Subject: Six-rotor cargo drone, new design

We make field equipment for mountain huts, foresters and power-line crews, and sell it through dealers who also do the repairs. They keep asking for a folding six-rotor drone that carries supplies where no vehicle can go. We expect to sell 3,000 a year.

It must lift 15 kg of cargo and fly for 15 minutes with it. The usual load is a crate 400 x 300 mm and 180 mm high. It should stand under the aircraft on the ground and be lashed with our 25 mm webbing. Nothing needs to be dropped in flight. If one drive fails, the others must still bring the loaded aircraft down. Loaded touchdowns will be at up to 1 m/s.

Two people carry it, so it may weigh 28 kg at most with batteries and without cargo. Ready to fly, it may span 2.7 m over the propeller tips. Folded, it has to stand between van wheel arches 1,250 mm apart and under a shelf at 800 mm. Folding and spreading must need no tools.

Crews fly in light rain and at dusk. The pilot needs a view ahead and satellite positioning, and people below should see lamps.

Please use the battery pack our dealers already stock, as many as you need: 12 cells, 44.4 V, 16 Ah, 165 x 86 x 132 mm, 4 kg.

Our works cost should stay under 4,000 euros without batteries. We are a light-metal and plastics shop. We cannot laminate carbon fibre, and our toolroom builds no moulds with slanted slides.

**Design reasoning**

**Fifteen minutes with fifteen kilograms**

I budget 23 kg for the aircraft with its batteries, so 38 kg takes off. Metal tubes and plates could add 2 kg, so I also check 40 kg. In hover each rotor lifts 38 × 9.81 / 6 = 62 N.

The span limit leaves room for large propellers, and the flight time needs them. With 762 mm propellers I estimate 4,750 W in hover, which is 107 A at 44.4 V. Fifteen minutes take 27 Ah. Hover power rises as the diameter falls, so 560 mm propellers would need about 146 A and 36 Ah. Two packs hold 32 Ah. One pack saves 4 kg but lasts under 11 minutes, and a third would bring the empty aircraft to the carrying limit. So I use two packs and 762 mm propellers. The rotors stand 825 mm from the centre and from each other, which leaves 63 mm between tips.

A failed drive sets the thrust. The opposite rotor is then throttled back, and four rotors carry 40 × 9.81 / 4 = 98 N each. I size each for 147 N at 4,100 rpm, which also leaves thrust for gusts. By estimate that takes 5.4 N m, and hover takes 2.3 N m. The motor is a bought stator and magnet ring, rated at 3 N m with a 6 N m peak. It drives the propeller directly, because a small geared motor would add six gearboxes to seal and service. Two 6900 bearings guide the 10 mm shaft, and a circlip under the lower one carries the thrust.

Each blade weighs about 85 g, centred some 178 mm from the shaft. At 4,100 rpm it pulls with 0.085 × 0.178 × 429² = 2.8 kN, or about 25 MPa in the narrowest section outside the root. That leaves out bending by thrust, the notch at the eye and fatigue in damp nylon, which must be worked out before release. At 36,000 blades a year, moulding is where the cost aim bites hardest, so carbon blades are out. The blades are made thick, up to 6 mm, because damp nylon twists more easily.

**An arm that folds but does not droop**

Arms hinged at the hub's rim, 190 mm out, would have to lie past the hub's side. Their rotors would end up √(190² + 635²) = 663 mm from the centre, or 1.46 m over the guards. Arms that fold downward at half length would hang their pods about 50 mm above the grass. So each arm folds sideways at 412 mm, through 115°. The rotor then lies 487 mm from the centre and the guards reach 552 mm. Each pod ends where the next arm's outer tube was, so all six have to go round together.

Full thrust puts 147 × 0.413 = 61 N m on this joint. The milled faces press together at the top, about 17 mm above the axis, so pivot and lock together pull with 3.6 kN. The lock's share is about 2 kN. It is a sprung steel hasp that drops over a tooth by itself, and two fins open it with a finger. The tooth's tip reaches past the line of the hasp's pin, so load draws a lifting hasp shut. Both hinge halves are 7075 forgings with milled seats. The hasp is metal injection moulded and hardened. Two friction washers hold the folded arm.

The arm is a 30 × 1.5 tube in 7075. At the hub it takes 147 × 0.659 = 97 N m, which gives 106 MPa. A 20 mm tube would reach about 260 MPa and bend 3.6 times as far. Carbon would be lighter, but the works cannot make it, and buying it in works against the cost aim.

**Hub and pods**

The hub is two laser-cut 7075 plates, 2.5 mm thick and 40 mm apart. A single cast hub would need a large die and would bury the electrics. Each tube sits in two split clamps 60 mm apart, which turn its bending into forces of 1.6 and 1.8 kN on the plates. One clamp half serves all 24 places.

The speed controllers sit in the pods, close to the motors. Each pod is a die-cast drum with drafted walls and milled seats. Its ribbed aluminium lid takes the controller's heat, with a gasket against rain. The lamp sits under the pod's neck, behind a clear lens.

Satellite receiver and compass stand on a mast at the front, away from the main current. The pilot camera hangs below on six rubber buffers.

**Room for the crate**

Four 16 × 1.5 legs in 7075 splay by 25° to skids 680 mm apart. Two cross rails carry four folded hangers with slots for the webbing. The hangers' lowest points are 220 mm above the ground, and at that height the legs leave about 470 mm between them. Full thrust on the 38 kg aircraft turns the cargo into 15 × 882 / 38 = 350 N. With all of it on the rear rail, that 6061 tube sees about 113 MPa.

The fittings that join the landing gear's tubes to one another are moulded nylon. In the rail tees the two bores stand 65° apart. The mould opens square to both, so neither needs a slanted slide. The packs lean on the legs in folded trays, where they can be changed without touching the cargo.

**Wires, assembly and repair**

Each pack feeds a fused distribution board through its own anti-spark plug. A Hall sensor round one lead of each pack tells the flight controller the current. After a time still to be tested, the controller cuts thrust until neither plug carries more than its continuous 110 A, which makes 220 A in all. It never cuts below hover thrust. If one pack drops out, the other's plug carries about 116 A at 40 kg, so the pilot must land at once. Two 4 mm² wires and a signal lead run inside each arm. They are coiled loosely before the hinge, because folding takes 45 mm of slack. A rubber bush grips them so that folding pulls on no joint.

The landing gear is built first, then the lower hub, then the top plate. Finished arms slide into their clamps and are plugged in through a hatch under the cover. A dealer can replace an arm the same way. Propellers go on last.

**Check against the brief**

- Cargo of 15 kg: thrust met by calculation, blade strength still open. 882 N of thrust is 2.2 times the weight at 40 kg.
- Fifteen minutes: to be tested. At 40 kg it takes about 29 of the 32 Ah, a thin reserve.
- One drive lost: to be tested. The thrust is there, but 98 N needs about 3.6 N m, above the continuous rating, and heading control has to be proved.
- Crate and webbing: met, with 40 mm above the crate and slots 28 mm long.
- Touchdown at 1 m/s: to be tested. I estimate that the legs yield at about 1.2 m/s, so the flight controller's landing mode must be set to hold the descent to 1 m/s.
- 28 kg: met by estimate, at 23 to 25 kg. The first aircraft must be weighed.
- Span: met, 2,412 mm.
- Folded: met, 1,104 mm across and 694 mm high.
- No tools: met. A finger opens each hasp, and about 12 N at the rotor turns an arm.
- Light rain: to be tested. The hub's sides are open, so its boards must be lacquered, all but their contacts and the barometer. The parts list doesn't ask for that yet.
- View ahead and positioning: met, with camera and satellite receiver fitted.
- Lamps at dusk: one under each arm, visibility to be tested.
- Stocked pack: two fit by size. I assume 15 C, a matching plug and a data lead, which the buyer has yet to confirm.
- Works cost: not costed. Every piece must be priced against the 4,000 euros before release. Moulded blades, metal tubes, flat-cut plates and the single clamp shape serve it.
- Shop limits: met. No piece needs carbon or a slanted slide.
- Volume: to be worked out. The shop's machine hours must cover 36,000 blades and 18,000 pods a year.

Some weak spots remain, and I can't accept the first. The hasp has no second lock, so each one must be seen to be home before flight. Before release each hinge must get a second catch, and the motors must not start while one is open. That need is missed. I still have to work out a catch that a finger opens and that clears the folding arms, and a switch on it that reports to the flight controller. The model has neither. Only friction keeps the arms folded. Its 5 N m gives way to about 12 N at the rotor, so a transport strap must be added. 4,100 rpm needs 41 V at the motor before losses, so peak thrust falls as the packs empty. At full thrust the two battery plugs carry about 350 A on full packs, but 107 × (147 / 62)^1.5 = 390 A at 44.4 V. That exceeds their joint peak of 360 A, so the controller must also cap each plug at 180 A at once, or the plugs must grow. Even then full thrust may last only seconds. The limit of 220 A then leaves less thrust for long gusts. Four rotors at 98 N take about 140 A, so it doesn't touch a descent with one drive lost.

design.py (build123d, millimetres) builds the pieces and their assembly, and ends with product, the parts list, where each made piece names the folder of its shop programs. Its other words: bodies: what moves as one, the first standing still; joins: how the copies of a body hold; joints: a tree, each at 0 in the pose drawn; stops: copies that meet at the end of a range; springs: their two ends; cables: drawn only; order: each copy with the way it comes from, and how far; show: about six seconds of the product at work; carries: the load of its use; yearly: how many are made in a year; spec: the ratings, loads, sizes and flows of such a product; drives: what moves each axis; tools: tool points with their payload; balances: it walks, flies, swims or balances. Part 1 of 4:

FILE: design.py
"""Folding cargo hexacopter, 1650 mm wheelbase. X is forward along the skids, Z up."""

import math

from build123d import *


# ---- Layout
ROTOR_R = 825
ARM_Z = 533
ARM_ANGLES = [30 + 60 * k for k in range(6)]
BLADE_HEADINGS = [15, 145, 10, 118, 62, 49]  # where each propeller points, from +X
CLEAR = {2.5: 2.9, 3: 3.4, 4: 4.5, 5: 5.5, 6: 6.6}  # clearance holes
PITCH = {2.5: 0.45, 3: 0.5, 4: 0.7, 5: 0.8, 6: 1}
WASHERS = {4: (9, 4.3, 0.8), 5: (10, 5.3, 1), 6: (12, 6.4, 1.6)}  # ISO 7089: outside, bore, thickness
TAPPING_D, TAPPING_PILOT = 2.9, 2.3
LEAD_IN, SLIP, POCKET_PLAY = 0.4, 0.04, 0.2  # chamfer of a fit, play of a spigot, play in a moulded pocket
DRAFT, SEAT_DRAFT, CAST_DRAFT, CORE_DRAFT, FORGE_DRAFT = 1, 0.6, 1.5, 2, 3  # mouldings, their faces under a bolt, the die casting outside and inside, the forgings
CAST_STOCK, FORGE_STOCK, FORGE_EDGE, WAIST = 0.5, 1, 1.5, 0.1

# ---- Hub
HUB_FLAT = 184  # centre to each of the twelve sides
PLATE_T, PLATE_GAP, PLATE_CORNER = 2.5, 40, 12
BOTTOM_Z = ARM_Z - PLATE_GAP / 2 - PLATE_T
TOP_Z = ARM_Z + PLATE_GAP / 2
TONGUE_X, TONGUE_W = 298, 120
HATCH_D = 144
ROOT_CLAMP_XS = (100, 160)
ROOT_CLAMP_L, ROOT_CLAMP_W, ROOT_BOLT_Y, ROOT_SPLIT = 12, 49, 20, 0.5
RIM_SPACER_R, RIM_SPACER_D = 174, 8
COVER_FLAT, COVER_WALL, COVER_DRAFT, COVER_SKIRT, COVER_EDGE = 180, 1.5, 4, 36, 4
DOME_R, DOME_SHOULDER_R, DOME_STEP, DOME_H, DOME_EDGE = 146, 122, 87, 99, 32
GASKET_W, GASKET_T, GASKET_SET = 9, 5, 3.4  # the skirt sinks a third into the foam
COVER_Z = TOP_Z + PLATE_T + GASKET_SET
COVER_SCREW_H = 12
BRACKET_T, BRACKET_W, BRACKET_X, BRACKET_TAB, BRACKET_H, CLINCH_HOLE = 2, 52, 153, 16, 22, 4.2
MAST_X, MAST_H, MAST_D, MAST_BORE, MAST_FOOT_D, MAST_CUP_D, MAST_SCREW_R = 238, 96, 18, 11, 44, 80, 15
GNSS_D, GNSS_H, GNSS_SUNK = 74, 16, 10
MAST_PILOT, GROMMET_D, GROMMET_BORE, GROMMET_LIP = 15, 15, 8, 1.5  # they line the lead holes of the two tongues
ANTENNA_ANGLES, ANTENNA_R, ANTENNA_H, ANTENNA_W, ANTENNA_T, ANTENNA_TURN, ANTENNA_LEAN = (-51, 129), 198, 104, 26, 9, -13, 6
FOOT_H, FOOT_W, FOOT_ROOF, FOOT_SCREW_R, FOOT_SCREW_Y, ANTENNA_STUD = 11, 24, 4, 168, 8, 8
CAMERA_X, CAMERA_BALL, CAMERA_DROP, CAMERA_SCREW = 248, 58, 74, 14
CAMERA_PLATE_L, CAMERA_PLATE_W, CAMERA_PLATE_T = 76, 104, 3
BUFFER_D, BUFFER_H, BUFFER_THREAD, BUFFER_PITCH, BUFFER_Y = 15, 15, 4, 26, 40
CAMERA_PLATE_Z = BOTTOM_Z - BUFFER_H - CAMERA_PLATE_T

# ---- Electrics in the hub
PDB_D, PDB_T, PDB_LIFT, PDB_SCREW_R, PDB_SCREW_ANGLES = 128, 2, 10, 54, (0, 120, 180, 300)
PDB_Z = BOTTOM_Z + PLATE_T + PDB_LIFT
PDB_BOLT_Y, PDB_FEED_ANGLE, PDB_TAP, PDB_TAP_PITCH = 12, 60, -61, 4.6
LUG_T, LUG_L, LUG_BARREL, LUG_WASHER = 1.2, 24, 8, (14, 6.4, 1.5)
TERMINAL_COVER_L, TERMINAL_COVER_H, TERMINAL_WALL, INSULATOR_D, INSULATOR_T = 54, 13, 2, 136, 0.5
XT60_R, XT60_PIN_R, XT60_L, XT60_W, XT60_H, XT60_PITCH = 48, 50, 30, 16, 8, 7.2
SHIELD_LIFT, SHIELD_L, SHIELD_W, SHIELD_T, SHIELD_H, SHIELD_ANGLE = 20, 106, 76, 0.8, 8, -30
DECK_LIFT, DECK_T, DECK_L, DECK_W, DECK_SCREW, DECK_LEAD_R, DECK_LEAD_D = 10, 2, 144, 160, (41, 71), 62, 12
DECK_Z = TOP_Z + PLATE_T + DECK_LIFT
CONTROLLER, CONTROLLER_PAD_T = (85, 44, 16), 2
POWER_MODULE, POWER_MODULE_AT = (36, 26, 15), (-28, 51)
RECEIVER, RECEIVER_AT = (36, 26, 13), (28, -51)
SOCKET_ANGLES, SOCKET_XS, SOCKET_SCREW_R, SOCKET_SCREW_Y = (66, 246), (156, 186), 166, 17
SOCKET_COLLAR, PLUG_L, PLUG_NOSE, PLUG_W, PLUG_T, PLUG_PITCH = (30, 4), 22, 12, 26, 13, 13
HOLDER_XS, HOLDER_WALL, SCREW_BOSS_D, PILOT_DEPTH = (152, 174), 2.5, 7, 9
MAIN_WIRE, MAIN_BEND = 6.5, 22
CURRENT_SENSOR, CURRENT_SENSOR_X, CURRENT_SENSOR_WAY = (12, 24, 28), 75, (13, 16.5)  # the way for the lead: bore, height
DATA_ANGLES, DATA_R, DATA_Z, DATA_D, DATA_HOLDER, DATA_SCREW_Y = (116, 296), 175, 16, 10, (14, 15), 8
DATA_FLANGE, DATA_NOSE, DATA_PLUG_L = (13, 2), 7, 22

ARM_D, ARM_WALL, ARM_BORE, BOND_BORE = 30, 1.5, 30.1, 30.2
ARM_ROOT_X = 90
TUBE_PIN_HOLE, POD_PIN_HOLE = 4.2, 3.2
CABLE_BUSH_X, CABLE_BUSH_T, POWER_WIRE, SIGNAL_WIRE, POWER_WIRE_Z, SIGNAL_WIRE_Z = 160, 4, 4.5, 3, -4, 5

# ---- Arm hinge, measured from the middle of the mating faces
HINGE_X, FOLD_ANGLE = 412, 115
PIVOT, PIVOT_D, BUSH_D, BUSH_L = (-6, 26), 6, 8, 10
FRICTION_WASHER, SPRING_WASHER = (13, 6.2, 1), (11, 5.3, 1.4)  # outside, bore, height as fitted
FORK_R, FORK_H, FORK_GAP, FORK_FLOOR, FACE_Y = 11, 20, 13.05, 16.5, 18
KNUCKLE_R, KNUCKLE_H, KNUCKLE_PLAY, KNUCKLE_ROOT_Y, KNUCKLE_BACK = 9, 11, 0.5, 16.5, 8
INNER_L, INNER_R, HINGE_WALL, HINGE_WAY, WAY_EDGE = 46, 17.5, 5, 24, 1
EAR_H, EAR_Y, EAR_WAIST, PINCH_SCREWS, SLIT_W, SLIT_SAW_D, SLIT_SAW_AT = 14, 34, (-19, 31), ((-40, 25), (-29, 24)), 1, 80, (-57, 38)
PAD_Y, PAD_D, INNER_SCREW_X = 20, 7, -41
OUTER_L, OUTER_R, TOOTH_T, TOOTH_Y, TOOTH_H, STUD_Y, STUD_D, OUTER_SCREW_XS = 55, 17, 7, 22.5, 8, 21.5, 6, (27, 50)
LATCH_AT, LATCH_PIN_D, LATCH_HOLE, LATCH_LUG_R, LATCH_H, LATCH_WINDOW, LATCH_OPEN = (-20, -21), 3, 3.15, 4.5, 14, 8.8, 11
LATCH_YS, LATCH_TAIL, LATCH_NOSE, LATCH_RAMP = (-18, -23, -25.5), -35.5, 12, 3.9  # inner face, outside of the nose, outside of the tail
LATCH_PLAY = 0.05  # lets the window's end pass the tooth's tip
LATCH_FIN = [(-2, 7), (-2, 14), (5, 14), (7.3, 25), (9.3, 25), (LATCH_NOSE, 12)]  # one of the two finger fins, as (x, z)
SPRING_X, SPRING_FLOOR_Y, SPRING_D, SPRING_WIRE, SPRING_L, SPRING_FREE, SPRING_SEAT = -31, -16.5, 4.6, 0.6, 7.5, 9.2, 5.2
CORNER_6, CORNER_8 = 3.25, 4.5  # inside corners, for cutters of these diameters

# ---- Pod, measured from the rotor's axis at the height of the tube's axis
DRUM_R, DRUM_TOP, DRUM_BOTTOM, DRUM_FLOOR, DRUM_CHAMFER, BELL_ROOM_R = 43, 14, -12, 3.5, 5, 46
NECK_X, NECK_HALF, NECK_R, NECK_BLEND, NECK_SHOULDER_X, NECK_SEAT_X = -102, 18, 17.5, 40, -54, -38
POD_TUBE_X, POD_SEAT, POD_WAY_X, POD_WAY, POD_PORT_X, POD_PORT = -52, 26, -47.5, 23, -37.5, 18
POD_GATE_X = DRUM_R - 0.6  # a flat where the gate is milled off
CAP_XS, CAP_ROOM_X, CAP_Y, CAP_EAR_T, CAP_SPLIT, POD_EAR_T, POD_EAR_X, POD_EAR_FOOT_X = (-98, -72.5), -72, 25, 6, 0.5, 8, -75.5, -64
CAP_SCREWS = [(x, y) for x in (-93, -80) for y in (-21.5, 21.5)]
POD_PIN_X, POD_PIN_Y = -63.5, 19
FLANK_CORE_X, FLANK_CORE_Y, FLANK_CORE_D, FLANK_CORE_L = -42.2, 16, 6, 28.5  # cored holes under the lens
POCKET_R, POCKET_X, POCKET_BOSS_R, POCKET_CORNER = 39.5, -34, 3.2, 2.5
LID_R, LID_X, LID_T, LID_SCREW_R, GUARD_SCREW_ANGLES, LID_SCREW_ANGLES = DRUM_R, -37.5, 5, 36, (-42, 42), (-125, 125)
LID_GASKET_T, LID_GASKET_SET = 1, 0.8
LID_Z = DRUM_BOTTOM - LID_GASKET_SET
POD_CEILING = DRUM_TOP - DRUM_FLOOR
MOTOR_SEAL, SEAL_GROOVE_W, SEAL_GROOVE_DEPTH = (40, 1.5), 2.1, 1.15  # O-ring 40 x 1.5 under the motor's flange
FIN_GROOVE, FIN_PITCH, FIN_DEPTH, FIN_R = 4, 6, 3, 30
ESC_PLAY, ESC_T, ESC_LIFT, ESC_SCREW_Y, ESC_BOSS_D, ESC_NOTCH_R, ESC_CORNER = 1, 1.6, 2.5, 26, 7, 5.5, 3.5
ESC_TOP = LID_Z + ESC_LIFT + ESC_T
ESC_FEED_X, ESC_FEED_PITCH, ESC_SIGNAL, ESC_LAMP, ESC_JIG, ESC_PLUG_H = -27, 9, (-10.5, 12.6), (-26.5, -14), (-2, 33.5), 6
HEAT_PAD, HEAT_PAD_X, HEAT_GAP = (34, 40, 1), 6, 0.8
PHASE_X, PHASE_PITCH, PHASE_HOLE, PHASE_WIRE, LAMP_HOLE = 27, 12, 6, 3.5, 5
BULLET_D, BULLET_BODY, BULLET_L, BULLET_CUP, BULLET_SOCKET_H, BULLET_TAIL, BULLET_HOLE = 4, 5.5, 8, 6, 10, (3.5, 2.2), 3.75
BULLET_Z = ESC_TOP + BULLET_SOCKET_H + 0.5
PIN_BLOCK_W, PIN_RING, PIN_RING_T = 9, (21, 25), 2
LENS_X, LENS_XS, LENS_WS, LENS_H, LENS_WALL, LENS_SCREW_X, LENS_SCREW_Y, LENS_DRAFT = -44.5, (-8.5, 13.5), (36, 50), 13, 1.8, -3, 14, 3
LENS_DRAIN_X, LENS_DRAIN_D = 7, 4  # lets out the rain that runs down the neck into the lens
LAMP_BOARD = (10, 18, 1)
GUARD_RIM_R, GUARD_RIM_Z, GUARD_RAIL_R, GUARD_RAIL_Z, GUARD_RAIL_H = 59, -33, 62.5, 39, 4
GUARD_BAR, GUARD_T, GUARD_BARS, GUARD_BAND = 3.2, 2.5, (-58, -29, 0, 29, 58), (31, 41)

# ---- Motor, inside
STATOR_D, STATOR_BORE, STATOR_Z, STATOR_H, WINDING_H, STATOR_TEETH = 81, 42, 18.5, 20, 3, 36
MAGNET_BORE, MAGNET_D, MAGNET_Z, MAGNET_H, MAGNET_POLES = 81.8, 86.8, 18, 21, 42
CARRIER_SPIGOT, CARRIER_BOTTOM, CARRIER_TOP, CARRIER_FLANGE, CARRIER_WAY, MOTOR_SCREW_R = 26, 11, 38, 47, 19, 16.5
SHAFT_D, BEARING_D, BEARING_W = 10, 22, 6  # 6900
BEARING_SEAT, JOURNAL_D = BEARING_D - 0.01, SHAFT_D - 0.012  # M7 for the outer rings, clearance C3; g5, so that the shaft slides through the inner rings
SHAFT_END, SHAFT_HEAD_D, SHAFT_HEAD_H, SHAFT_PRESS, CLIP_GROOVE_D, CLIP_GROOVE_W, CLIP_T = 8.5, 14, 3, 0.03, 9.6, 1.1, 1
SHIM_T, WAVE_WASHER, WAVE_T = 0.2, (16, 10.2, 0.8), 0.2
BELL_D, BELL_BOTTOM, BELL_TOP, BELL_WEB, BELL_BOSS_D, BELL_SEAT, BELL_RECESS_D, BELL_EDGE = 89, 16, 45, 2.5, 34, 47, 82, 1.5
VENT_R, VENT_W, VENT_ARC, VENT_ANGLES = 31, 10, 24, range(0, 360, 60)

# ---- Propeller, 762 x 229: 62 N and 2.3 N m at 2,700 rpm in hover, 147 N and 5.4 N m at 4,100
PROP_R, BLADE_PIVOT_X, BLADE_FOLD, PROP_SCREW_R = 381, 34, 91, 12
PROP_FOOT_H, PROP_PLATE_T, PROP_W, PROP_END_R, PROP_MIDDLE_R, PROP_BLOCK_L = 4.5, 4, 28, 11, 19, 37.4
ROOT_R, ROOT_T, ROOT_L, ROOT_DRAFT, EYE_D, EYE_T, GATE_FLAT, WASHER_D, WASHER_T = 15, 6, 18, 1, 10, 8, 0.3, 18, 1.6
PROP_GAP = EYE_T + 2 * WASHER_T
BLADE_BOLT_L = 20  # a washer takes the relief under the head; the shoulder ends inside the upper plate, so that the nut and its spring washer set the blade's friction
PROP_PLATE_Z = BELL_SEAT + PROP_FOOT_H
BLADE_Z = PROP_PLATE_Z + PROP_PLATE_T + PROP_GAP / 2
PROP_TOP_Z = BLADE_Z + PROP_GAP / 2
# distance from the pivot, leading edge, trailing edge, thickness, pitch angle, rise
BLADE_ROWS = [(12, 13, -13, 5.6, 0, 0), (20, 13.5, -13.5, 5.6, 1, 0), (32, 15, -18, 5.8, 7, 0), (50, 18, -25, 6, 15, 0), (75, 23, -36, 6, 18, 1), (105, 24, -38, 5.6, 15, 1),
              (160, 24, -37, 4.9, 11, 2), (220, 22, -34, 4.1, 9, 3), (280, 18, -28, 3.1, 7, 4), (320, 14, -21, 2.4, 6, 5), (338, 9, -14, 2, 6, 5.5), (PROP_R - BLADE_PIVOT_X, 3, -6, 1.6, 6, 6)]
TRAILING_EDGE, CAMBER = 0.9, 0.05

# ---- Landing gear; heights named _S run up the leg from the skid's axis
GEAR_D, GEAR_WALL, GEAR_BORE, LEG_BORE, TEE_D = 16, 1.5, 16.3, 16.1, 22
SKID_Y, SKID_L, SLEEVE_D, SLEEVE_L, SLEEVE_X, SKID_PLUG_T = 340, 534, 36, 160, 110, 3
SKID_Z, SLEEVE_WALL = SLEEVE_D / 2, (SLEEVE_D - GEAR_D + 0.5) / 2
LEG_X, LEG_SPLAY = 92, 25
SIN, COS = math.sin(math.radians(LEG_SPLAY)), math.cos(math.radians(LEG_SPLAY))
SOCKET_S = (BOTTOM_Z - SKID_Z) / COS
LEG_FROM_S, LEG_SHORT, BRACE_S, RAIL_S, TIE_S = 9.5, 8, 248, 300, 394
TEE_L, TEE_BRANCH, TEE_BOLT, TEE_EAR, TEE_EAR_T, TEE_EAR_H, TEE_SLIT, RAIL_SHORT, RAIL_BRANCH, RAIL_BOLT = 32, 34, 24, 16, 12, 14, 3, 14, 41, 31
GEAR_PIN_R, GEAR_PIN_BOSS, GEAR_PIN_HOLE, POST_PIN_Y = 13, 8, 3.1, -5  # a screw through each collar stands in a hole of the tube
LEG_SOCKET_W, LEG_SOCKET_L, LEG_SOCKET_T, LEG_SOCKET_YS, LEG_SOCKET_SCREWS, LEG_SOCKET_BOLT = 24, 48, 8, (-26, 31), (-19, 24), 32
LEG_SOCKET_Y = SKID_Y - SOCKET_S * SIN
RAIL_Y, RAIL_Z, TIE_Y, TIE_Z = SKID_Y - RAIL_S * SIN, SKID_Z + RAIL_S * COS, SKID_Y - TIE_S * SIN, SKID_Z + TIE_S * COS
BRACE_Y, BRACE_Z = SKID_Y - BRACE_S * SIN, SKID_Z + BRACE_S * COS
REAR_RAIL_X, POST_W, POST_SCREW = -30, 22, 13

# ---- Cargo hangers
CARGO_KG = 15
HANGER_YS, HANGER_W, HANGER_T, HANGER_TOP, HANGER_XS, HANGER_DROP = (-133.5, -44.5, 44.5, 133.5), 76, 1.5, 17, (-52, 106), 55
HANGER_HORN, STRAP_SLOT, STRAP_SLOT_XS, WING_DROP = 70, (28, 5), (-22, 22, 62), 18

# ---- Batteries, measured in the plane of a pair of legs
PACK, PACK_EDGE, PACK_S = (165, 86, 132), 14, 344
TRAY_T, TRAY_Y, TRAY_PAD_T, TRAY_HALF, TRAY_LIP, TRAY_TAB = 1.5, 11.5, 5, 88, 20, 44
TRAY_CLAMP_D, TRAY_CLAMP_L = 22.5, 20
TRAY_CLAMP_SS = (TIE_S - (TEE_L + TRAY_CLAMP_L) / 2, 462)
PACK_Y = TRAY_Y + TRAY_T + TRAY_PAD_T
STRAP_X, STRAP_W, STRAP_T = 45, 25, 1.5

UP = (Align.CENTER, Align.CENTER, Align.MIN)
DOWN = (Align.CENTER, Align.CENTER, Align.MAX)
X, Y, Z = Vector(1, 0, 0), Vector(0, 1, 0), Vector(0, 0, 1)


def polar(r, angle, side=0):
    """The point r out along a heading, and side to the left of it."""
    a = math.radians(angle)
    return (r * math.cos(a) - side * math.sin(a), r * math.sin(a) + side * math.cos(a))


ROOT_BOLTS = [polar(x, a, y) for a in ARM_ANGLES for x in ROOT_CLAMP_XS for y in (-ROOT_BOLT_Y, ROOT_BOLT_Y)]
ROOT_PINS = [polar(ROOT_CLAMP_XS[0], a) for a in ARM_ANGLES]  # in the inner clamps, where the tube is least bent
OUTER_CROWNS = [polar(ROOT_CLAMP_XS[1], a) for a in ARM_ANGLES]
RIM_SPACERS = [polar(RIM_SPACER_R, 15 + 30 * k) for k in range(12)]
LEG_SCREWS = [(x, side * (LEG_SOCKET_Y + y)) for side in (1, -1) for x in (side * LEG_X, -side * LEG_X) for y in LEG_SOCKET_SCREWS]
PDB_SCREWS = [polar(PDB_SCREW_R, a) for a in PDB_SCREW_ANGLES]
PDB_BOLTS = [polar(0, PDB_FEED_ANGLE, y) for y in (PDB_BOLT_Y, -PDB_BOLT_Y)]  # plus, minus
SHIELD_SCREWS = [polar(PDB_SCREW_R, a - SHIELD_ANGLE) for a in PDB_SCREW_ANGLES]
SOCKET_SCREWS = [polar(SOCKET_SCREW_R, a, y) for a in SOCKET_ANGLES for y in (-SOCKET_SCREW_Y, SOCKET_SCREW_Y)]
DATA_SCREWS = [polar(DATA_R, a, y) for a in DATA_ANGLES for y in (-DATA_SCREW_Y, DATA_SCREW_Y)]
DECK_SCREWS = [(i * DECK_SCREW[0], j * DECK_SCREW[1]) for i in (1, -1) for j in (1, -1)]
DECK_LEADS = [polar(DECK_LEAD_R, a) for a in (0, 180, *ARM_ANGLES)]
FOOT_SCREWS = [polar(FOOT_SCREW_R, a, y) for a in ANTENNA_ANGLES for y in (-FOOT_SCREW_Y, FOOT_SCREW_Y)]
MAST_SCREWS = [polar(MAST_SCREW_R, a) for a in (0, 120, 240)]
BUFFERS = [(i * BUFFER_PITCH, y) for i in (-1, 0, 1) for y in (-BUFFER_Y, BUFFER_Y)]
CAMERA_SCREWS = [(i * CAMERA_SCREW, j * CAMERA_SCREW) for i in (1, -1) for j in (1, -1)]
GUARD_SCREWS = [polar(LID_SCREW_R, a) for a in GUARD_SCREW_ANGLES]
LID_SCREWS = [polar(LID_SCREW_R, a) for a in LID_SCREW_ANGLES]
ESC_SCREWS = [(0, -ESC_SCREW_Y), (0, ESC_SCREW_Y)]
LENS_SCREWS = [(LENS_SCREW_X, -LENS_SCREW_Y), (LENS_SCREW_X, LENS_SCREW_Y)]
PHASES = [(PHASE_X, k * PHASE_PITCH) for k in (-1, 0, 1)]
ESC_FEEDS = [(ESC_FEED_X, side * ESC_FEED_PITCH / 2) for side in (-1, 1)]  # plus, minus
MOTOR_SCREWS = [polar(MOTOR_SCREW_R, 45 + 90 * k) for k in range(4)]
PROP_SCREWS = [polar(PROP_SCREW_R, 45 + 90 * k) for k in range(4)]
BLADE_PIVOTS = [(BLADE_PIVOT_X, 0), (-BLADE_PIVOT_X, 0)]
RAIL_WAY = Vector(0, -COS, SIN)  # a level tube, as a leg sees it
LEG_WAY = Vector(0, SIN, -COS)  # down the left leg
COVER_WAY = Vector(math.cos(math.radians(COVER_DRAFT)), 0, math.sin(math.radians(COVER_DRAFT)))  # square to the skirt
COVER_SCREW_AT = Vector(COVER_FLAT - COVER_SCREW_H * math.tan(math.radians(COVER_DRAFT)), 0, COVER_SCREW_H)

# Holes that are drilled in a jig: (mouth, direction, size, depth); a size in a string is a thread
POD_HOLES = [*[((x, y, POD_EAR_T), -Z, "3", POD_EAR_T + 1) for x, y in CAP_SCREWS], ((POD_PIN_X, -POD_PIN_Y, 0), Y, "3", 6)]
INNER_HOLES = [((INNER_SCREW_X, -PAD_Y, 0), Y, "4", 8), ((SPRING_X, -PAD_Y, 0), Y, SPRING_SEAT, PAD_Y + SPRING_FLOOR_Y)]
OUTER_HOLES = [((x, -STUD_Y, 0), Y, "3", 8) for x in OUTER_SCREW_XS]
INNER_TUBE_L = HINGE_X - HINGE_WALL - ARM_ROOT_X
OUTER_TUBE_X = HINGE_X + HINGE_WALL
OUTER_TUBE_L = ROTOR_R + POD_TUBE_X - OUTER_TUBE_X
INNER_TUBE_HOLES = [((ROOT_CLAMP_XS[0] - ARM_ROOT_X, 0, -ARM_D / 2), Z, TUBE_PIN_HOLE, 4), ((HINGE_X + INNER_SCREW_X - ARM_ROOT_X, -ARM_D / 2, 0), Y, TUBE_PIN_HOLE, 4)]
OUTER_TUBE_HOLES = [((x - OUTER_TUBE_X, -ARM_D / 2, 0), Y, POD_PIN_HOLE, 4) for x in (*[HINGE_X + x for x in OUTER_SCREW_XS], ROTOR_R + POD_PIN_X)]


def cross_holes(*places):
    """Bolt holes right through a gear tube, as (distance along it, thread)."""
    return [((x, -GEAR_D / 2, 0), Y, CLEAR[d], GEAR_D + 2) for x, d in places]


def pin_holes(along, *places):
    """Holes for the collars' pin screws, right through a gear tube."""
    return [(tuple(X * x - along * (GEAR_D / 2)), along, GEAR_PIN_HOLE, GEAR_D + 2) for x in places]


LEG_L, BRACE_L = SOCKET_S - LEG_SHORT - LEG_FROM_S, 2 * (LEG_X - LEG_FROM_S)
FRONT_RAIL_L, TIE_L, REAR_RAIL_L = 2 * (RAIL_Y - RAIL_SHORT), 2 * (TIE_Y - RAIL_SHORT), 2 * BRACE_Y + POST_W
LEG_HOLES = cross_holes((TEE_BOLT - LEG_FROM_S, 3), (SOCKET_S - LEG_SOCKET_BOLT - LEG_FROM_S, 4))
LEG_HOLES += pin_holes(Z, BRACE_S - LEG_FROM_S) + pin_holes(Y, RAIL_S - LEG_FROM_S, TIE_S - LEG_FROM_S)  # the upper two on the neutral axis of the leg's bending
REAR_RAIL_HOLES = pin_holes(Y, POST_W / 2 - POST_PIN_Y, REAR_RAIL_L - POST_W / 2 + POST_PIN_Y)
SKID_HOLES = cross_holes((SKID_L / 2 - LEG_X, 3), (SKID_L / 2 + LEG_X, 3))
BRACE_HOLES = cross_holes((TEE_BOLT - LEG_FROM_S, 4), (BRACE_L - TEE_BOLT + LEG_FROM_S, 4))
FRONT_RAIL_HOLES = cross_holes((RAIL_BOLT - RAIL_SHORT, 4), (FRONT_RAIL_L - RAIL_BOLT + RAIL_SHORT, 4))
TIE_HOLES = cross_holes((RAIL_BOLT - RAIL_SHORT, 4), (TIE_L - RAIL_BOLT + RAIL_SHORT, 4))


# ---------------------------------------------------------------- features that many pieces share
def boss(at, along, d, length, mode=Mode.ADD):
    with Locations(Plane(at, z_dir=along)):
        Cylinder(d / 2, length, align=UP, mode=mode)


def bore(at, along, d, depth, lead_in=0):
    boss(at, along, float(d), depth, Mode.SUBTRACT)
    if lead_in:
        with Locations(Plane(at, z_dir=along)):
            Cone(d / 2 + lead_in, d / 2, lead_in, align=UP, mode=Mode.SUBTRACT)


def lean_of(run, angle):
    return run * math.tan(math.radians(angle))


def stub(at, along, d, length, draft=DRAFT, mode=Mode.ADD):
    """A round boss, or a cored hole, that narrows from its foot."""
    with Locations(Plane(at, z_dir=along)):
        Cone(d / 2, d / 2 - lean_of(length, draft), length, align=UP, mode=mode)


def pilot(at, along, depth=PILOT_DEPTH):
    """A cored hole for a tapping screw."""
    stub(at, along, TAPPING_PILOT + lean_of(depth, SEAT_DRAFT), depth, SEAT_DRAFT, Mode.SUBTRACT)


def waisted(at, along, d, reach):
    """A hole from two drafted cores that meet at that point."""
    for side in (1, -1):
        stub(at, side * along, d - WAIST, reach, -SEAT_DRAFT, Mode.SUBTRACT)


def drafted(sketch, ways, height, angle=DRAFT, mode=Mode.ADD):
    """Extrudes a sketch each of these ways, and leans its sides in."""
    prisms = []
    for face in sketch.faces():
        for along in ways:
            prism = Solid.extrude(face, along * height)
            sides = [side for side in prism.faces() if abs(side.normal_at().dot(along)) < 0.5]
            prisms.append(prism.draft(sides, Plane(face.center(), z_dir=along), angle))
    add(prisms, mode=mode)


def recess(plane, size, depth, corner=1):
    """A cored pocket, sunk into the face that the plane lies on."""
    with BuildSketch(plane) as mouth:
        RectangleRounded(*size, corner)
    drafted(mouth.sketch, [-plane.z_dir], depth, mode=Mode.SUBTRACT)


def holes(points, d, top, depth):
    with Locations(*[(x, y, top) for x, y in points]):
        Cylinder(d / 2, depth, align=DOWN, mode=Mode.SUBTRACT)


def block(xs, ys, zs, mode=Mode.ADD):
    with Locations((min(xs), min(ys), min(zs))):
        Box(*(abs(b - a) for a, b in (xs, ys, zs)), align=Align.MIN, mode=mode)


def patch(us, vs, mode=Mode.ADD):
    with Locations((min(us), min(vs))):
        Rectangle(abs(us[1] - us[0]), abs(vs[1] - vs[0]), align=Align.MIN, mode=mode)


def both(size):
    return (-size / 2, size / 2)


def inner_corners(sketch):
    """The corners of an outline in which a cutter leaves its radius."""
    face = sketch.sketch_local.face()
    return [v for v in sketch.vertices() if sum(face.is_inside(Vector(v) + Vector(*polar(0.1, a + 3))) for a in range(0, 360, 10)) > 19]


def corners_near(sketch, *points):
    return [sketch.vertices().sort_by_distance(p)[0] for p in points]


def twelve_sided(flat, corner, plane=Plane.XY):
    with BuildSketch(plane) as outline:
        RegularPolygon(flat, 12, major_radius=False, rotation=15)
        fillet(outline.vertices(), corner)
    return outline.sketch


def channel(plane, us, vs, t):
    """A bent U on that plane, outside sizes; the web lies at vs[0], the inside radius is one thickness."""
    way = math.copysign(1, vs[1] - vs[0])
    with BuildSketch(plane) as section:
        patch(us, vs)
        fillet(corners_near(section, (us[0], vs[0]), (us[1], vs[0])), 2 * t)
        patch((us[0] + t, us[1] - t), (vs[0] + way * t, vs[1]), Mode.SUBTRACT)
        fillet(corners_near(section, (us[0] + t, vs[0] + way * t), (us[1] - t, vs[0] + way * t)), t)
    return section.sketch


def tube(d, wall, length, drilled=()):
    with BuildPart() as part:
        with BuildSketch(Plane.YZ):
            Circle(d / 2)
            Circle(d / 2 - wall, mode=Mode.SUBTRACT)
        extrude(amount=length)
        for hole in drilled:
            bore(*hole)
    return part.part


def ring(outside, inside, height):
    with BuildPart() as part:
        Cylinder(outside / 2, height, align=UP)
        bore((0, 0, 0), Z, inside, height)
    return part.part


def turned(*profile):
    """Revolves (diameter, height) points about Z."""
    with BuildSketch(Plane.XZ) as section:
        with BuildLine():
            Polyline(*[(d / 2, z) for d, z in profile], close=True)
        make_face()
    revolve(section.sketch, Axis.Z)


# ---------------------------------------------------------------- hub
def plate_outline():
    with BuildSketch() as outline:
        RegularPolygon(HUB_FLAT, 12, major_radius=False, rotation=15)
        patch((0, TONGUE_X), both(TONGUE_W))
        fillet(outline.vertices(), PLATE_CORNER)
    return outline.sketch


BOTTOM_HOLES = {CLEAR[3]: PDB_SCREWS + SOCKET_SCREWS + DATA_SCREWS, CLEAR[4]: ROOT_BOLTS + ROOT_PINS + OUTER_CROWNS + RIM_SPACERS + [(CAMERA_X + x, y) for x, y in BUFFERS],
                CLEAR[5]: LEG_SCREWS, MAST_BORE: [(CAMERA_X, 0)]}
TOP_HOLES = {CLEAR[3]: DECK_SCREWS + FOOT_SCREWS + [(MAST_X + x, y) for x, y in MAST_SCREWS], CLEAR[4]: ROOT_BOLTS + ROOT_PINS + OUTER_CROWNS + RIM_SPACERS, MAST_PILOT: [(MAST_X, 0)]}
DECK_HOLES = {CLEAR[3]: DECK_SCREWS, DECK_LEAD_D: DECK_LEADS}
CAMERA_PLATE_HOLES = {CLEAR[3]: CAMERA_SCREWS, CLEAR[4]: BUFFERS, MAST_BORE: [(0, 0)]}


def make_bottom_plate():
    with BuildPart() as plate:
        extrude(plate_outline(), PLATE_T)
        for d, points in BOTTOM_HOLES.items():
            holes(points, d, PLATE_T, PLATE_T)
    return plate.part


def make_top_plate():
    with BuildPart() as plate:
        extrude(plate_outline(), PLATE_T)
        for d, points in {**TOP_HOLES, HATCH_D: [(0, 0)]}.items():
            holes(points, d, PLATE_T, PLATE_T)
    return plate.part


def make_deck():
    with BuildPart() as deck:
        with BuildSketch():
            RectangleRounded(DECK_L, DECK_W, 25)
        extrude(amount=DECK_T)
        for d, points in DECK_HOLES.items():
            holes(points, d, DECK_T, DECK_T)
    return deck.part


def make_camera_plate():
    with BuildPart() as plate:
        with BuildSketch():
            RectangleRounded(CAMERA_PLATE_L, CAMERA_PLATE_W, PLATE_CORNER)
        extrude(amount=CAMERA_PLATE_T)
        for d, points in CAMERA_PLATE_HOLES.items():
            holes(points, d, CAMERA_PLATE_T, CAMERA_PLATE_T)
    return plate.part


ROOT_CLAMP_HOLES = [*[((0, y, PLATE_GAP / 2), -Z, CLEAR[4], PLATE_GAP / 2 + 1) for y in (-ROOT_BOLT_Y, ROOT_BOLT_Y)], ((0, 0, PLATE_GAP / 2), -Z, "4", 9)]


def make_root_clamp():
    """Half of a split clamp; a screw in its crown holds it on its plate, and in the inner lower half goes on into the tube and clocks it."""
    with BuildPart() as clamp:
        with BuildSketch(Plane.YZ) as section:
            patch(both(ROOT_CLAMP_W), (ROOT_SPLIT / 2, PLATE_GAP / 2))
            fillet(section.vertices(), 1)
            Circle(ARM_BORE / 2, mode=Mode.SUBTRACT)
        extrude(amount=ROOT_CLAMP_L / 2, both=True)
        for hole in ROOT_CLAMP_HOLES:
            bore(*hole)
    return clamp.part


def cover_body(inset, below=0):
    """The skirt and dome as one solid, inset from the outside."""
    lean = math.tan(math.radians(COVER_DRAFT))
    shoulder = COVER_SKIRT - inset
    with BuildPart() as body:
        extrude(twelve_sided(COVER_FLAT - inset + below * lean, PLATE_CORNER - inset, Plane.XY.offset(-below)), shoulder + below, taper=COVER_DRAFT)
        fillet(body.edges().group_by(Axis.Z)[-1], COVER_EDGE - inset)
        with BuildSketch(Plane.XZ) as dome:
            left, right = ((side * DOME_SHOULDER_R, COVER_SKIRT + DOME_STEP) for side in (-1, 1))
            with BuildLine():
                Polyline(left, (-DOME_R - 1, COVER_SKIRT - 4), (DOME_R + 1, COVER_SKIRT - 4), right)
                ThreePointArc(right, (0, COVER_SKIRT + DOME_H), left)
            make_face()
            fillet(corners_near(dome, left, right), DOME_EDGE)
            if inset:
                offset(amount=-inset)
            patch((-HUB_FLAT, 0), (0, HUB_FLAT), Mode.SUBTRACT)
        revolve(axis=Axis.Z)
    return body.part


COVER_HOLES = [(tuple(COVER_SCREW_AT.rotate(Axis.Z, a)), -COVER_WAY.rotate(Axis.Z, a), CLEAR[3], 4) for a in ARM_ANGLES]


def make_cover():
    with BuildPart() as cover:
        add(cover_body(0))
        add(cover_body(COVER_WALL, 1), mode=Mode.SUBTRACT)
        for hole in COVER_HOLES:
            bore(*hole)
    return cover.part


def make_cover_gasket():
    """Keeps rain that runs over the top plate out of the hatch; notched round the brackets' tabs. The hub's sides are open."""
    with BuildPart() as gasket:
        extrude(twelve_sided(HUB_FLAT, PLATE_CORNER), GASKET_T)
        extrude(twelve_sided(HUB_FLAT - GASKET_W, PLATE_CORNER), GASKET_T, mode=Mode.SUBTRACT)
        with PolarLocations(COVER_FLAT - COVER_WALL, len(ARM_ANGLES), ARM_ANGLES[0]):
            Box(GASKET_W, BRACKET_TAB + 1, GASKET_T, align=(Align.MAX, Align.CENTER, Align.MIN), mode=Mode.SUBTRACT)
    return gasket.part


BRACKET_HEEL = COVER_FLAT - COVER_WALL + GASKET_SET * math.tan(math.radians(COVER_DRAFT))  # where the tab's face, produced, meets the top plate
BRACKET_FOOT_X = BRACKET_HEEL - 3 * BRACKET_T
BRACKET_HOLE = (tuple(COVER_SCREW_AT + Z * GASKET_SET - COVER_WAY * COVER_WALL), -COVER_WAY, CLINCH_HOLE, 5)


def make_cover_bracket():
    """Lies under two clamp nuts; its tab leans with the skirt and carries the clinch nut of a cover screw."""
    heel = Vector(BRACKET_HEEL, 0)
    up, out = Vector(-COVER_WAY.Z, COVER_WAY.X), Vector(COVER_WAY.X, COVER_WAY.Z)
    inside = heel - out * BRACKET_T + up * (BRACKET_T * (1 + COVER_WAY.Z) / COVER_WAY.X)
    with BuildPart() as bracket:
        with BuildSketch(Plane.XZ) as section:
            Polygon((BRACKET_X, 0), heel, heel + up * BRACKET_H, heel + up * BRACKET_H - out * BRACKET_T, inside, (BRACKET_X, BRACKET_T), align=None)
            fillet(corners_near(section, heel), 2 * BRACKET_T)
            fillet(corners_near(section, inside), BRACKET_T)
        extrude(amount=BRACKET_TAB / 2, both=True)
        with BuildSketch() as foot:
            patch((BRACKET_X, BRACKET_FOOT_X), both(BRACKET_W))
            fillet(foot.vertices(), 4)
        extrude(amount=BRACKET_T)
        holes([(ROOT_CLAMP_XS[1], y) for y in (-ROOT_BOLT_Y, 0, ROOT_BOLT_Y)], CLEAR[4], BRACKET_T, BRACKET_T)
        bore(*BRACKET_HOLE)
    return bracket.part


def make_shield():
    with BuildPart() as shield:
        extrude(channel(Plane.YZ, both(SHIELD_W), (SHIELD_T, SHIELD_T - SHIELD_H), SHIELD_T), SHIELD_L / 2, both=True)
        holes(SHIELD_SCREWS, CLEAR[3], SHIELD_T, SHIELD_T)
    return shield.part


def make_distribution_board():
    with BuildPart() as board:
        Cylinder(PDB_D / 2, PDB_T, align=UP)
        holes(PDB_SCREWS, 3.2, PDB_T, PDB_T)
        holes(PDB_BOLTS, 6.4, PDB_T, PDB_T)
        holes([polar(XT60_PIN_R, a, y) for a in ARM_ANGLES for y in both(XT60_PITCH)], 2.7, PDB_T, PDB_T)
    return board.part


TUNNEL_W = LUG_BARREL + 1.4


def make_terminal_cover():
    """Shuts each pole's nut and lugs in a tunnel of its own and keeps the lugs from turning; the shield holds it down by its rib."""
    bolts, pocket = [(0, y) for y in both(2 * PDB_BOLT_Y)], LUG_WASHER[0] + 1.2
    with BuildPart() as cover:
        with BuildSketch():
            RectangleRounded(TERMINAL_COVER_L, 2 * PDB_BOLT_Y + TUNNEL_W + 2 * TERMINAL_WALL, 1)
            with Locations(*bolts):
                Circle(pocket / 2 + TERMINAL_WALL)
        extrude(amount=TERMINAL_COVER_H, taper=DRAFT)
        with BuildSketch(Plane.XY.offset(TERMINAL_COVER_H)):
            Rectangle(TERMINAL_COVER_L - 10, TERMINAL_WALL)
        extrude(amount=SHIELD_LIFT - TERMINAL_COVER_H, taper=DRAFT)
        with BuildSketch():
            with Locations(*bolts):
                Rectangle(TERMINAL_COVER_L + 2, TUNNEL_W)
                Circle(pocket / 2)
            with GridLocations(TERMINAL_COVER_L / 2 + 6, 0, 2, 1):
                RectangleRounded(TERMINAL_COVER_L / 2 - 11, 2 * PDB_BOLT_Y - TUNNEL_W - 2 * TERMINAL_WALL, 1)
            Rectangle(TERMINAL_COVER_L / 2, 2 * PDB_BOLT_Y - pocket - 2 * TERMINAL_WALL)
        extrude(amount=TERMINAL_COVER_H - TERMINAL_WALL, taper=DRAFT, mode=Mode.SUBTRACT)
    return cover.part


def make_insulator():
    """Film on the bottom plate, under the terminals' heads and the fuses."""
    with BuildPart() as film:
        Cylinder(INSULATOR_D / 2, INSULATOR_T, align=UP)
        holes(PDB_SCREWS, 7, INSULATOR_T, INSULATOR_T)
    return film.part


def make_controller_pad():
    with BuildPart() as pad:
        with BuildSketch():
            RectangleRounded(CONTROLLER[0] - 6, CONTROLLER[1] - 6, 4)
        extrude(amount=CONTROLLER_PAD_T)
    return pad.part


def make_mast():
    """Flared foot, cored between its screws; hollow stem; a cup for the satellite antenna."""
    floor, stem, cup, way, seat, spigot = MAST_H - GNSS_SUNK, MAST_D / 2, MAST_CUP_D / 2, MAST_BORE / 2, GNSS_D / 2 + 0.1, MAST_PILOT / 2 - POCKET_PLAY
    mouth = way + lean_of(MAST_H / 2, SEAT_DRAFT)
    with BuildPart() as mast:
        with BuildSketch(Plane.XZ) as section:
            Polygon((mouth, -PLATE_T), (spigot - 0.1, -PLATE_T), (spigot, 0), (MAST_FOOT_D / 2, 0), (MAST_FOOT_D / 2, 9), (stem, 12), (stem, floor - 15), (cup, floor - 2.5), (cup, MAST_H),
                    (seat + lean_of(GNSS_SUNK, DRAFT), MAST_H), (seat, floor), (cup - 7, floor), (mouth, floor - 12), (way, MAST_H / 2), align=None)
            fillet(corners_near(section, (stem, 12), (stem, floor - 15), (cup, floor - 2.5)), 4)
        revolve(axis=Axis.Z)
        with BuildSketch() as pockets:
            Circle(MAST_FOOT_D / 2 - HOLDER_WALL)
            Circle(stem, mode=Mode.SUBTRACT)
            with PolarLocations(MAST_SCREW_R, len(MAST_SCREWS)):
                Rectangle(MAST_SCREW_R, 2, mode=Mode.SUBTRACT)
                SlotCenterPoint((4, 0), (0, 0), SCREW_BOSS_D - 0.5, mode=Mode.SUBTRACT)
            fillet(pockets.vertices(), 0.8)
        drafted(pockets.sketch, [Z], 7.5, mode=Mode.SUBTRACT)
        for x, y in MAST_SCREWS:
            pilot((x, y, 0), Z, 8)
    return mast.part


FOOT_XS = (FOOT_SCREW_R - 4, ANTENNA_R + 9)


def make_antenna_foot():
    """Hangs under the top plate and holds a flat antenna clear of it; hollow below, with a way for the coaxial lead between its screws."""
    with BuildPart() as foot:
        with BuildSketch() as plan:
            patch(FOOT_XS, both(FOOT_W))
            fillet(plan.vertices(), 4)
        drafted(plan.sketch, [-Z], FOOT_H)
        with BuildSketch(Plane.XY.offset(-FOOT_H)) as hollow:
            patch((FOOT_SCREW_R + SCREW_BOSS_D / 2, FOOT_XS[1] - HOLDER_WALL), both(FOOT_W - 2 * HOLDER_WALL))
            patch((FOOT_XS[0] - 3, ANTENNA_R), both(2 * FOOT_SCREW_Y - SCREW_BOSS_D))
            fillet(hollow.vertices(), 1.5)
        drafted(hollow.sketch, [Z], FOOT_H - FOOT_ROOF, mode=Mode.SUBTRACT)
        bore((ANTENNA_R, 0, 0), -Z, ANTENNA_STUD + POCKET_PLAY, FOOT_ROOF)
        for y in both(2 * FOOT_SCREW_Y):
            pilot((FOOT_SCREW_R, y, 0), -Z)
    return foot.part


def make_socket_holder():
    """A saddle between the plates: it holds a battery socket down on the bottom plate, mouth outward, and takes the plug's push and pull by the socket's collar."""
    screws, roof, play = [(SOCKET_SCREW_R, y) for y in both(2 * SOCKET_SCREW_Y)], PLUG_T + 0.05, lean_of(PLUG_T, DRAFT) + 0.1
    collar = (SOCKET_XS[0] - play, SOCKET_XS[0] + SOCKET_COLLAR[1] + play)
    with BuildPart() as holder:
        with BuildSketch() as plan:
            patch(HOLDER_XS, both(SOCKET_COLLAR[0] + 2 * HOLDER_WALL))
            with Locations(*screws):
                Circle(SCREW_BOSS_D / 2)
            fillet(plan.vertices(), 1.5)
        drafted(plan.sketch, [Z], roof + HOLDER_WALL)
        with BuildSketch() as tunnel:
            patch((HOLDER_XS[0] - 1, HOLDER_XS[1] + 1), both(PLUG_W + 2 * play))
            patch(collar, both(SOCKET_COLLAR[0] + 2 * play))
        drafted(tunnel.sketch, [Z], roof, mode=Mode.SUBTRACT)
        for x, y in screws:
            pilot((x, y, 0), Z, PLUG_T)
    return holder.part


DATA_FACE = DATA_R + DATA_HOLDER[0] / 2

def make_data_holder():
    """A ring on two feet; it stands on the bottom plate and holds a pack's data socket, mouth outward."""
    long, across = DATA_HOLDER
    with BuildPart() as holder:
        with BuildSketch(Plane.YZ.offset(DATA_R)) as arch:
            patch(both(2 * DATA_SCREW_Y + SCREW_BOSS_D), (0, DATA_Z - 3))
            fillet(arch.vertices().group_by(Axis.Y)[-1], 3)
            patch(both(2 * DATA_SCREW_Y - SCREW_BOSS_D), (0, DATA_Z - DATA_D / 2), Mode.SUBTRACT)
        drafted(arch.sketch, [X, -X], SCREW_BOSS_D / 2, SEAT_DRAFT)
        for along in (X, -X):
            stub((DATA_R, 0, DATA_Z), along, across, long / 2)
        bore((DATA_FACE, 0, DATA_Z), -X, DATA_D + POCKET_PLAY, long, LEAD_IN)
        for y in both(2 * DATA_SCREW_Y):
            pilot((DATA_R, y, 0), Z)
    return holder.part


# ---------------------------------------------------------------- arms and hinges
def make_inner_tube():
    return tube(ARM_D, ARM_WALL, INNER_TUBE_L, INNER_TUBE_HOLES)


def make_outer_tube():
    return tube(ARM_D, ARM_WALL, OUTER_TUBE_L, OUTER_TUBE_HOLES)


def lead_bush(hole):
    """Squeezed into that hole, it grips an arm's three leads, so that folding pulls on no solder joint."""
    with BuildPart() as bush:
        Cylinder(hole / 2 + 0.4, CABLE_BUSH_T, align=UP)
        holes([(y, POWER_WIRE_Z) for y in both(XT60_PITCH)], POWER_WIRE, CABLE_BUSH_T, CABLE_BUSH_T)
        holes([(0, SIGNAL_WIRE_Z)], SIGNAL_WIRE, CABLE_BUSH_T, CABLE_BUSH_T)
    return bush.part


def make_cable_bush():
    return lead_bush(ARM_D - 2 * ARM_WALL)


def make_pod_grommet():
    return lead_bush(POD_SEAT)


def lobe(plan, height):
    """A forged lug that lies in the parting plane: drafted both ways, its edges rounded."""
    with BuildPart() as lug:
        drafted(plan, [Z], height / 2, FORGE_DRAFT)
        fillet(lug.edges().group_by(Axis.Z)[-1], FORGE_EDGE)
        mirror(about=Plane.XY)
    return lug.part


def forging(xs, r, lobes):
    """A solid sleeve along X with its lugs, and stock on both ends."""
    over = FORGE_STOCK + lean_of(r, FORGE_DRAFT)
    with BuildPart() as blank:
        with BuildSketch() as ends:
            patch((xs[0] - over, xs[1] + over), both(3 * r))
        drafted(ends.sketch, [Z, -Z], r + 1, FORGE_DRAFT)
        with Locations(Plane((xs[0] - 2 * over, 0, 0), x_dir=Z, z_dir=X)):
            Cylinder(r, xs[1] - xs[0] + 4 * over, align=UP, mode=Mode.INTERSECT)
        add(lobes)
    return blank.part


def side_lug(x, y, width):
    """Plan of a lug on a sleeve's right side."""
    with BuildSketch() as plan:
        patch((x - width / 2, x + width / 2), (-y, -10))
        fillet(plan.vertices(), max(2, width / 2 - 1))
    return plan.sketch


def inner_forging():
    px, py = PIVOT
    with BuildSketch() as fork:
        with Locations(PIVOT):
            Circle(FORK_R)
        patch((px - FORK_R, FORGE_STOCK), (8, py))
        fillet(fork.vertices().filter_by(lambda v: v.Y < py - 1), 2)
    with BuildSketch() as ear:
        heel = -INNER_L - FORGE_STOCK
        Polygon((heel, 8), (px, 8), (px, EAR_WAIST[1]), EAR_WAIST, (PINCH_SCREWS[1][0] - 2, EAR_Y), (heel, EAR_Y), align=None)
        fillet(corners_near(ear, EAR_WAIST, (PINCH_SCREWS[1][0], EAR_Y)), 10)
        fillet(corners_near(ear, (heel, 8), (px, 8), (px, EAR_WAIST[1]), (heel, EAR_Y)), 2)
    lugs = [lobe(side_lug(LATCH_AT[0], LATCH_LUG_R - LATCH_AT[1], 2 * LATCH_LUG_R), TOOTH_H), lobe(side_lug(INNER_SCREW_X, PAD_Y + FORGE_STOCK, PAD_D + 1), PAD_D + 1)]
    return forging((-INNER_L, 0), INNER_R, [lobe(fork.sketch, FORK_H), lobe(ear.sketch, EAR_H), *lugs])


def make_inner_hinge():
    """Pinches the inner tube; a round, forked boss on the left takes the knuckle, a lug on the right the latch."""
    px, py = PIVOT
    with BuildPart() as half:
        add(inner_forging())
        block((-INNER_L - 5, -INNER_L), both(80), both(40), Mode.SUBTRACT)
        block((0, 10), (-30, FACE_Y), both(40), Mode.SUBTRACT)
        block((-INNER_L, INNER_SCREW_X + PAD_D), (-30, -PAD_Y), both(40), Mode.SUBTRACT)
        with BuildSketch(Plane.YZ.offset(px - KNUCKLE_R)) as fork:  # its back wall, backed by the ears, is the stop of the fold
            patch((FORK_FLOOR, py + 20), both(FORK_GAP))
            fillet(fork.vertices(), CORNER_6)
        extrude(amount=2 * FORK_R, mode=Mode.SUBTRACT)
        bore((-INNER_L, 0, 0), X, ARM_BORE, INNER_L - HINGE_WALL, LEAD_IN)
        bore((0, 0, 0), -X, HINGE_WAY, HINGE_WALL, WAY_EDGE)
        with Locations(SLIT_SAW_AT):
            Cylinder(SLIT_SAW_D / 2, SLIT_W, mode=Mode.SUBTRACT)
        holes([PIVOT], PIVOT_D + 0.02, INNER_R, 2 * INNER_R)
        holes([LATCH_AT], LATCH_PIN_D - 0.02, INNER_R, 2 * INNER_R)
        holes(PINCH_SCREWS, 4, EAR_H, EAR_H)
        holes(PINCH_SCREWS, CLEAR[4], 0, EAR_H)
        for hole in INNER_HOLES:
            bore(*hole)
    return half.part


def outer_forging():
    """The knuckle's eye lies a little off the pivot, so that only its flat meets the fork's wall, when the arm is folded."""
    stop, eye = 180 - FOLD_ANGLE, KNUCKLE_R - KNUCKLE_PLAY
    centre = Vector(PIVOT) + Vector(polar(KNUCKLE_PLAY, stop))
    touch, flank = centre + Vector(polar(eye, stop)), centre - Y * eye
    corners = [(-FORGE_STOCK, flank.Y), (-FORGE_STOCK, 8), (KNUCKLE_BACK + 6, 8), (KNUCKLE_BACK, touch.Y - lean_of(KNUCKLE_BACK - touch.X, FOLD_ANGLE - 90))]
    with BuildSketch() as knuckle:
        with BuildLine():
            Polyline(flank, *corners, touch)
            ThreePointArc(touch, centre - X * eye, flank)
        make_face()
        fillet(corners_near(knuckle, *corners), 2.5)
    tooth = lobe(side_lug(TOOTH_T / 2, TOOTH_Y + FORGE_STOCK, TOOTH_T + 3 * FORGE_STOCK), TOOTH_H)
    studs = [lobe(side_lug(x, STUD_Y + FORGE_STOCK, STUD_D + 0.5), STUD_D) for x in OUTER_SCREW_XS]
    return forging((0, OUTER_L), OUTER_R, [lobe(knuckle.sketch, KNUCKLE_H + 3 * FORGE_STOCK), tooth, *studs])


TOOTH_ROOT_Y = OUTER_R + 0.2


def make_outer_hinge():
    """A bonded sleeve with the knuckle on its left, and the latch's tooth and two screw studs on its right."""
    with BuildPart() as half:
        add(outer_forging())
        block((OUTER_L, OUTER_L + 5), both(80), both(40), Mode.SUBTRACT)
        block((-20, 0), (-30, FACE_Y + KNUCKLE_PLAY), both(40), Mode.SUBTRACT)
        for xs, y in (((0, TOOTH_T), TOOTH_Y), ((TOOTH_T, 2 * TOOTH_T), TOOTH_ROOT_Y), ((TOOTH_T, OUTER_L), STUD_Y)):
            block(xs, (-30, -y), both(40), Mode.SUBTRACT)
        bore((OUTER_L, 0, 0), -X, BOND_BORE, OUTER_L - HINGE_WALL, LEAD_IN)
        bore((0, 0, 0), X, HINGE_WAY, HINGE_WALL, WAY_EDGE)
        for side in (1, -1):
            block(both(40), (KNUCKLE_ROOT_Y, 40), (side * KNUCKLE_H / 2, side * KNUCKLE_H), Mode.SUBTRACT)
            bore((*PIVOT, side * KNUCKLE_H / 2), -side * Z, BUSH_D, KNUCKLE_H / 2, LEAD_IN)
        for hole in OUTER_HOLES:
            bore(*hole)
    return half.part


def latch_heel():
    """The two ends of the face under the latch's tail, which lies on the sleeve when the latch is open."""
    (x, y), clear = LATCH_AT, (-LATCH_AT[1] - INNER_R) / math.cos(math.radians(LATCH_OPEN))
    return (LATCH_TAIL, y + clear - lean_of(x - LATCH_TAIL, LATCH_OPEN)), (x - lean_of(y + clear - LATCH_YS[0], 90 - LATCH_OPEN), LATCH_YS[0])


def latch_moulding():
    """A steel hasp that lies along the sleeve, with a thumb pad on its tail and two pointed finger fins on its nose.
    The tooth lifts it by the ramp on its nose, and its window drops over the tooth. The tooth's tip reaches past the pin's line, so the load draws a lifted hasp shut;
    inside that line the bearing face is a wedge, which takes up play."""
    inside, nose, back = LATCH_YS
    window = (LATCH_AT[0] - LATCH_LUG_R - 1.5, TOOTH_T + LATCH_PLAY)
    side = [(LATCH_TAIL, LATCH_H / 2), *LATCH_FIN]
    with BuildPart() as latch:
        with BuildSketch(Plane.XZ.offset(-inside)) as outline:
            Polygon(*[(x, -z) for x, z in side], *side[::-1], align=None)
            fillet(outline.vertices(), 0.9)
            with Locations((sum(window) / 2, 0)):
                RectangleRounded(window[1] - window[0], LATCH_WINDOW, 0.4, mode=Mode.SUBTRACT)
        drafted(outline.sketch, [-Y], inside - back, SEAT_DRAFT)
        with BuildSketch() as plan:
            Polygon((LATCH_TAIL, back), (LATCH_AT[0] + 3, back), (LATCH_AT[0] + 10, nose), (LATCH_NOSE + 1, nose), (LATCH_NOSE + 1, inside - LATCH_RAMP - 1), (LATCH_NOSE - LATCH_RAMP, inside), *latch_heel()[::-1], align=None)
        extrude(plan.sketch, 2 * LATCH_H, both=True, mode=Mode.INTERSECT)
        bore((SPRING_X, SPRING_FLOOR_Y, 0), -Y, SPRING_SEAT, SPRING_L)
    return latch.part


def make_latch():
    with BuildPart() as latch:
        add(latch_moulding())
        holes([LATCH_AT], LATCH_HOLE, LATCH_H / 2, LATCH_H)
    return latch.part


def make_latch_spring():
    return ring(SPRING_D, SPRING_D - 2 * SPRING_WIRE, SPRING_L)


# ---------------------------------------------------------------- pods
def pocket_outline(inset=0):
    with BuildSketch() as pocket:
        Circle(POCKET_R - inset)
        patch((POCKET_X + inset, -DRUM_R), both(2 * DRUM_R), Mode.SUBTRACT)
        for a in GUARD_SCREW_ANGLES + LID_SCREW_ANGLES:
            SlotCenterPoint(polar(DRUM_R, a), polar(LID_SCREW_R, a), 2 * (POCKET_BOSS_R + inset), mode=Mode.SUBTRACT)
        fillet(pocket.vertices().filter_by(lambda v: math.hypot(v.X, v.Y) > POCKET_R - inset - 0.1), POCKET_CORNER - inset)
    return pocket.sketch


def lid_outline():
    with BuildSketch() as outline:
        Circle(LID_R)
        patch((LID_X, -LID_R), both(2 * LID_R), Mode.SUBTRACT)
    return outline.sketch


def pod_casting():
    """Drum, flared neck and eared sleeve as they leave the die, with stock on the four seats; the neck is still solid."""
    with BuildPart() as casting:
        with BuildSketch() as plan:
            Circle(DRUM_R)
            patch((NECK_X, 0), both(2 * NECK_HALF))
            fillet(inner_corners(plan), NECK_BLEND)
            patch((NECK_X, NECK_SHOULDER_X), both(2 * DRUM_R), Mode.SUBTRACT)
        drafted(plan.sketch, [Z], NECK_HALF, CAST_DRAFT)
        chamfer(casting.edges().group_by(Axis.Z)[-1].filter_by(lambda edge: edge.center().X > NECK_SHOULDER_X + 2), DRUM_CHAMFER)
        drafted(plan.sketch, [-Z], NECK_HALF + CAST_STOCK, CAST_DRAFT)
        with Locations(Plane((NECK_X, 0, 0), x_dir=-Z, z_dir=X)):
            Cylinder(NECK_R, POD_TUBE_X - NECK_X, align=UP)
        with BuildSketch() as ears:
            side = [(NECK_X + 1, NECK_HALF - 3), (CAP_XS[0], CAP_Y), (POD_EAR_X, CAP_Y), (POD_EAR_FOOT_X, NECK_HALF - 3)]
            Polygon(*[(x, -y) for x, y in side], *side[::-1], align=None)
            fillet(ears.vertices(), 2)
        drafted(ears.sketch, [Z], POD_EAR_T, CAST_DRAFT)
        with BuildSketch() as pin_seat:
            patch((POD_PIN_X - 6, NECK_SHOULDER_X + 2), (-POD_PIN_Y, 0))
        drafted(pin_seat.sketch, [Z, -Z], 3.5, CAST_DRAFT)
        stub((0, 0, NECK_HALF), -Z, 2 * (BELL_ROOM_R - CAST_STOCK), NECK_HALF - DRUM_TOP - CAST_STOCK, 2 * CAST_DRAFT, Mode.SUBTRACT)
        for xs, top in (((NECK_SEAT_X + CAST_STOCK, 2 * DRUM_R), DRUM_BOTTOM - CAST_STOCK), ((2 * NECK_X, CAP_ROOM_X - CAST_STOCK / 2), CAP_SPLIT - CAST_STOCK)):
            with BuildSketch(Plane.XY.offset(-NECK_HALF - 1)) as step:
                patch(xs, both(3 * DRUM_R))
            drafted(step.sketch, [Z], top + NECK_HALF + 1, CAST_DRAFT, Mode.SUBTRACT)
        with BuildPart(mode=Mode.SUBTRACT) as pocket:
            drafted(Pos(0, 0, DRUM_BOTTOM - CAST_STOCK) * pocket_outline(), [Z], POD_CEILING - DRUM_BOTTOM + CAST_STOCK, CORE_DRAFT)
            fillet(pocket.edges().group_by(Axis.Z)[-1], 1)
        for y in both(2 * FLANK_CORE_Y):
            stub((FLANK_CORE_X, y, -NECK_HALF - CAST_STOCK), Z, FLANK_CORE_D, FLANK_CORE_L, CORE_DRAFT, Mode.SUBTRACT)
    return casting.part


# The grommet's seat and the leads' way, in three steps: mouth, direction, size, depth, draft
POD_CORES = [((start, 0, 0), X, d, end - start, CORE_DRAFT) for d, start, end in ((POD_SEAT, POD_TUBE_X, POD_WAY_X), (POD_WAY, POD_WAY_X, POD_PORT_X), (POD_PORT, POD_PORT_X, POCKET_X + 1.5))]
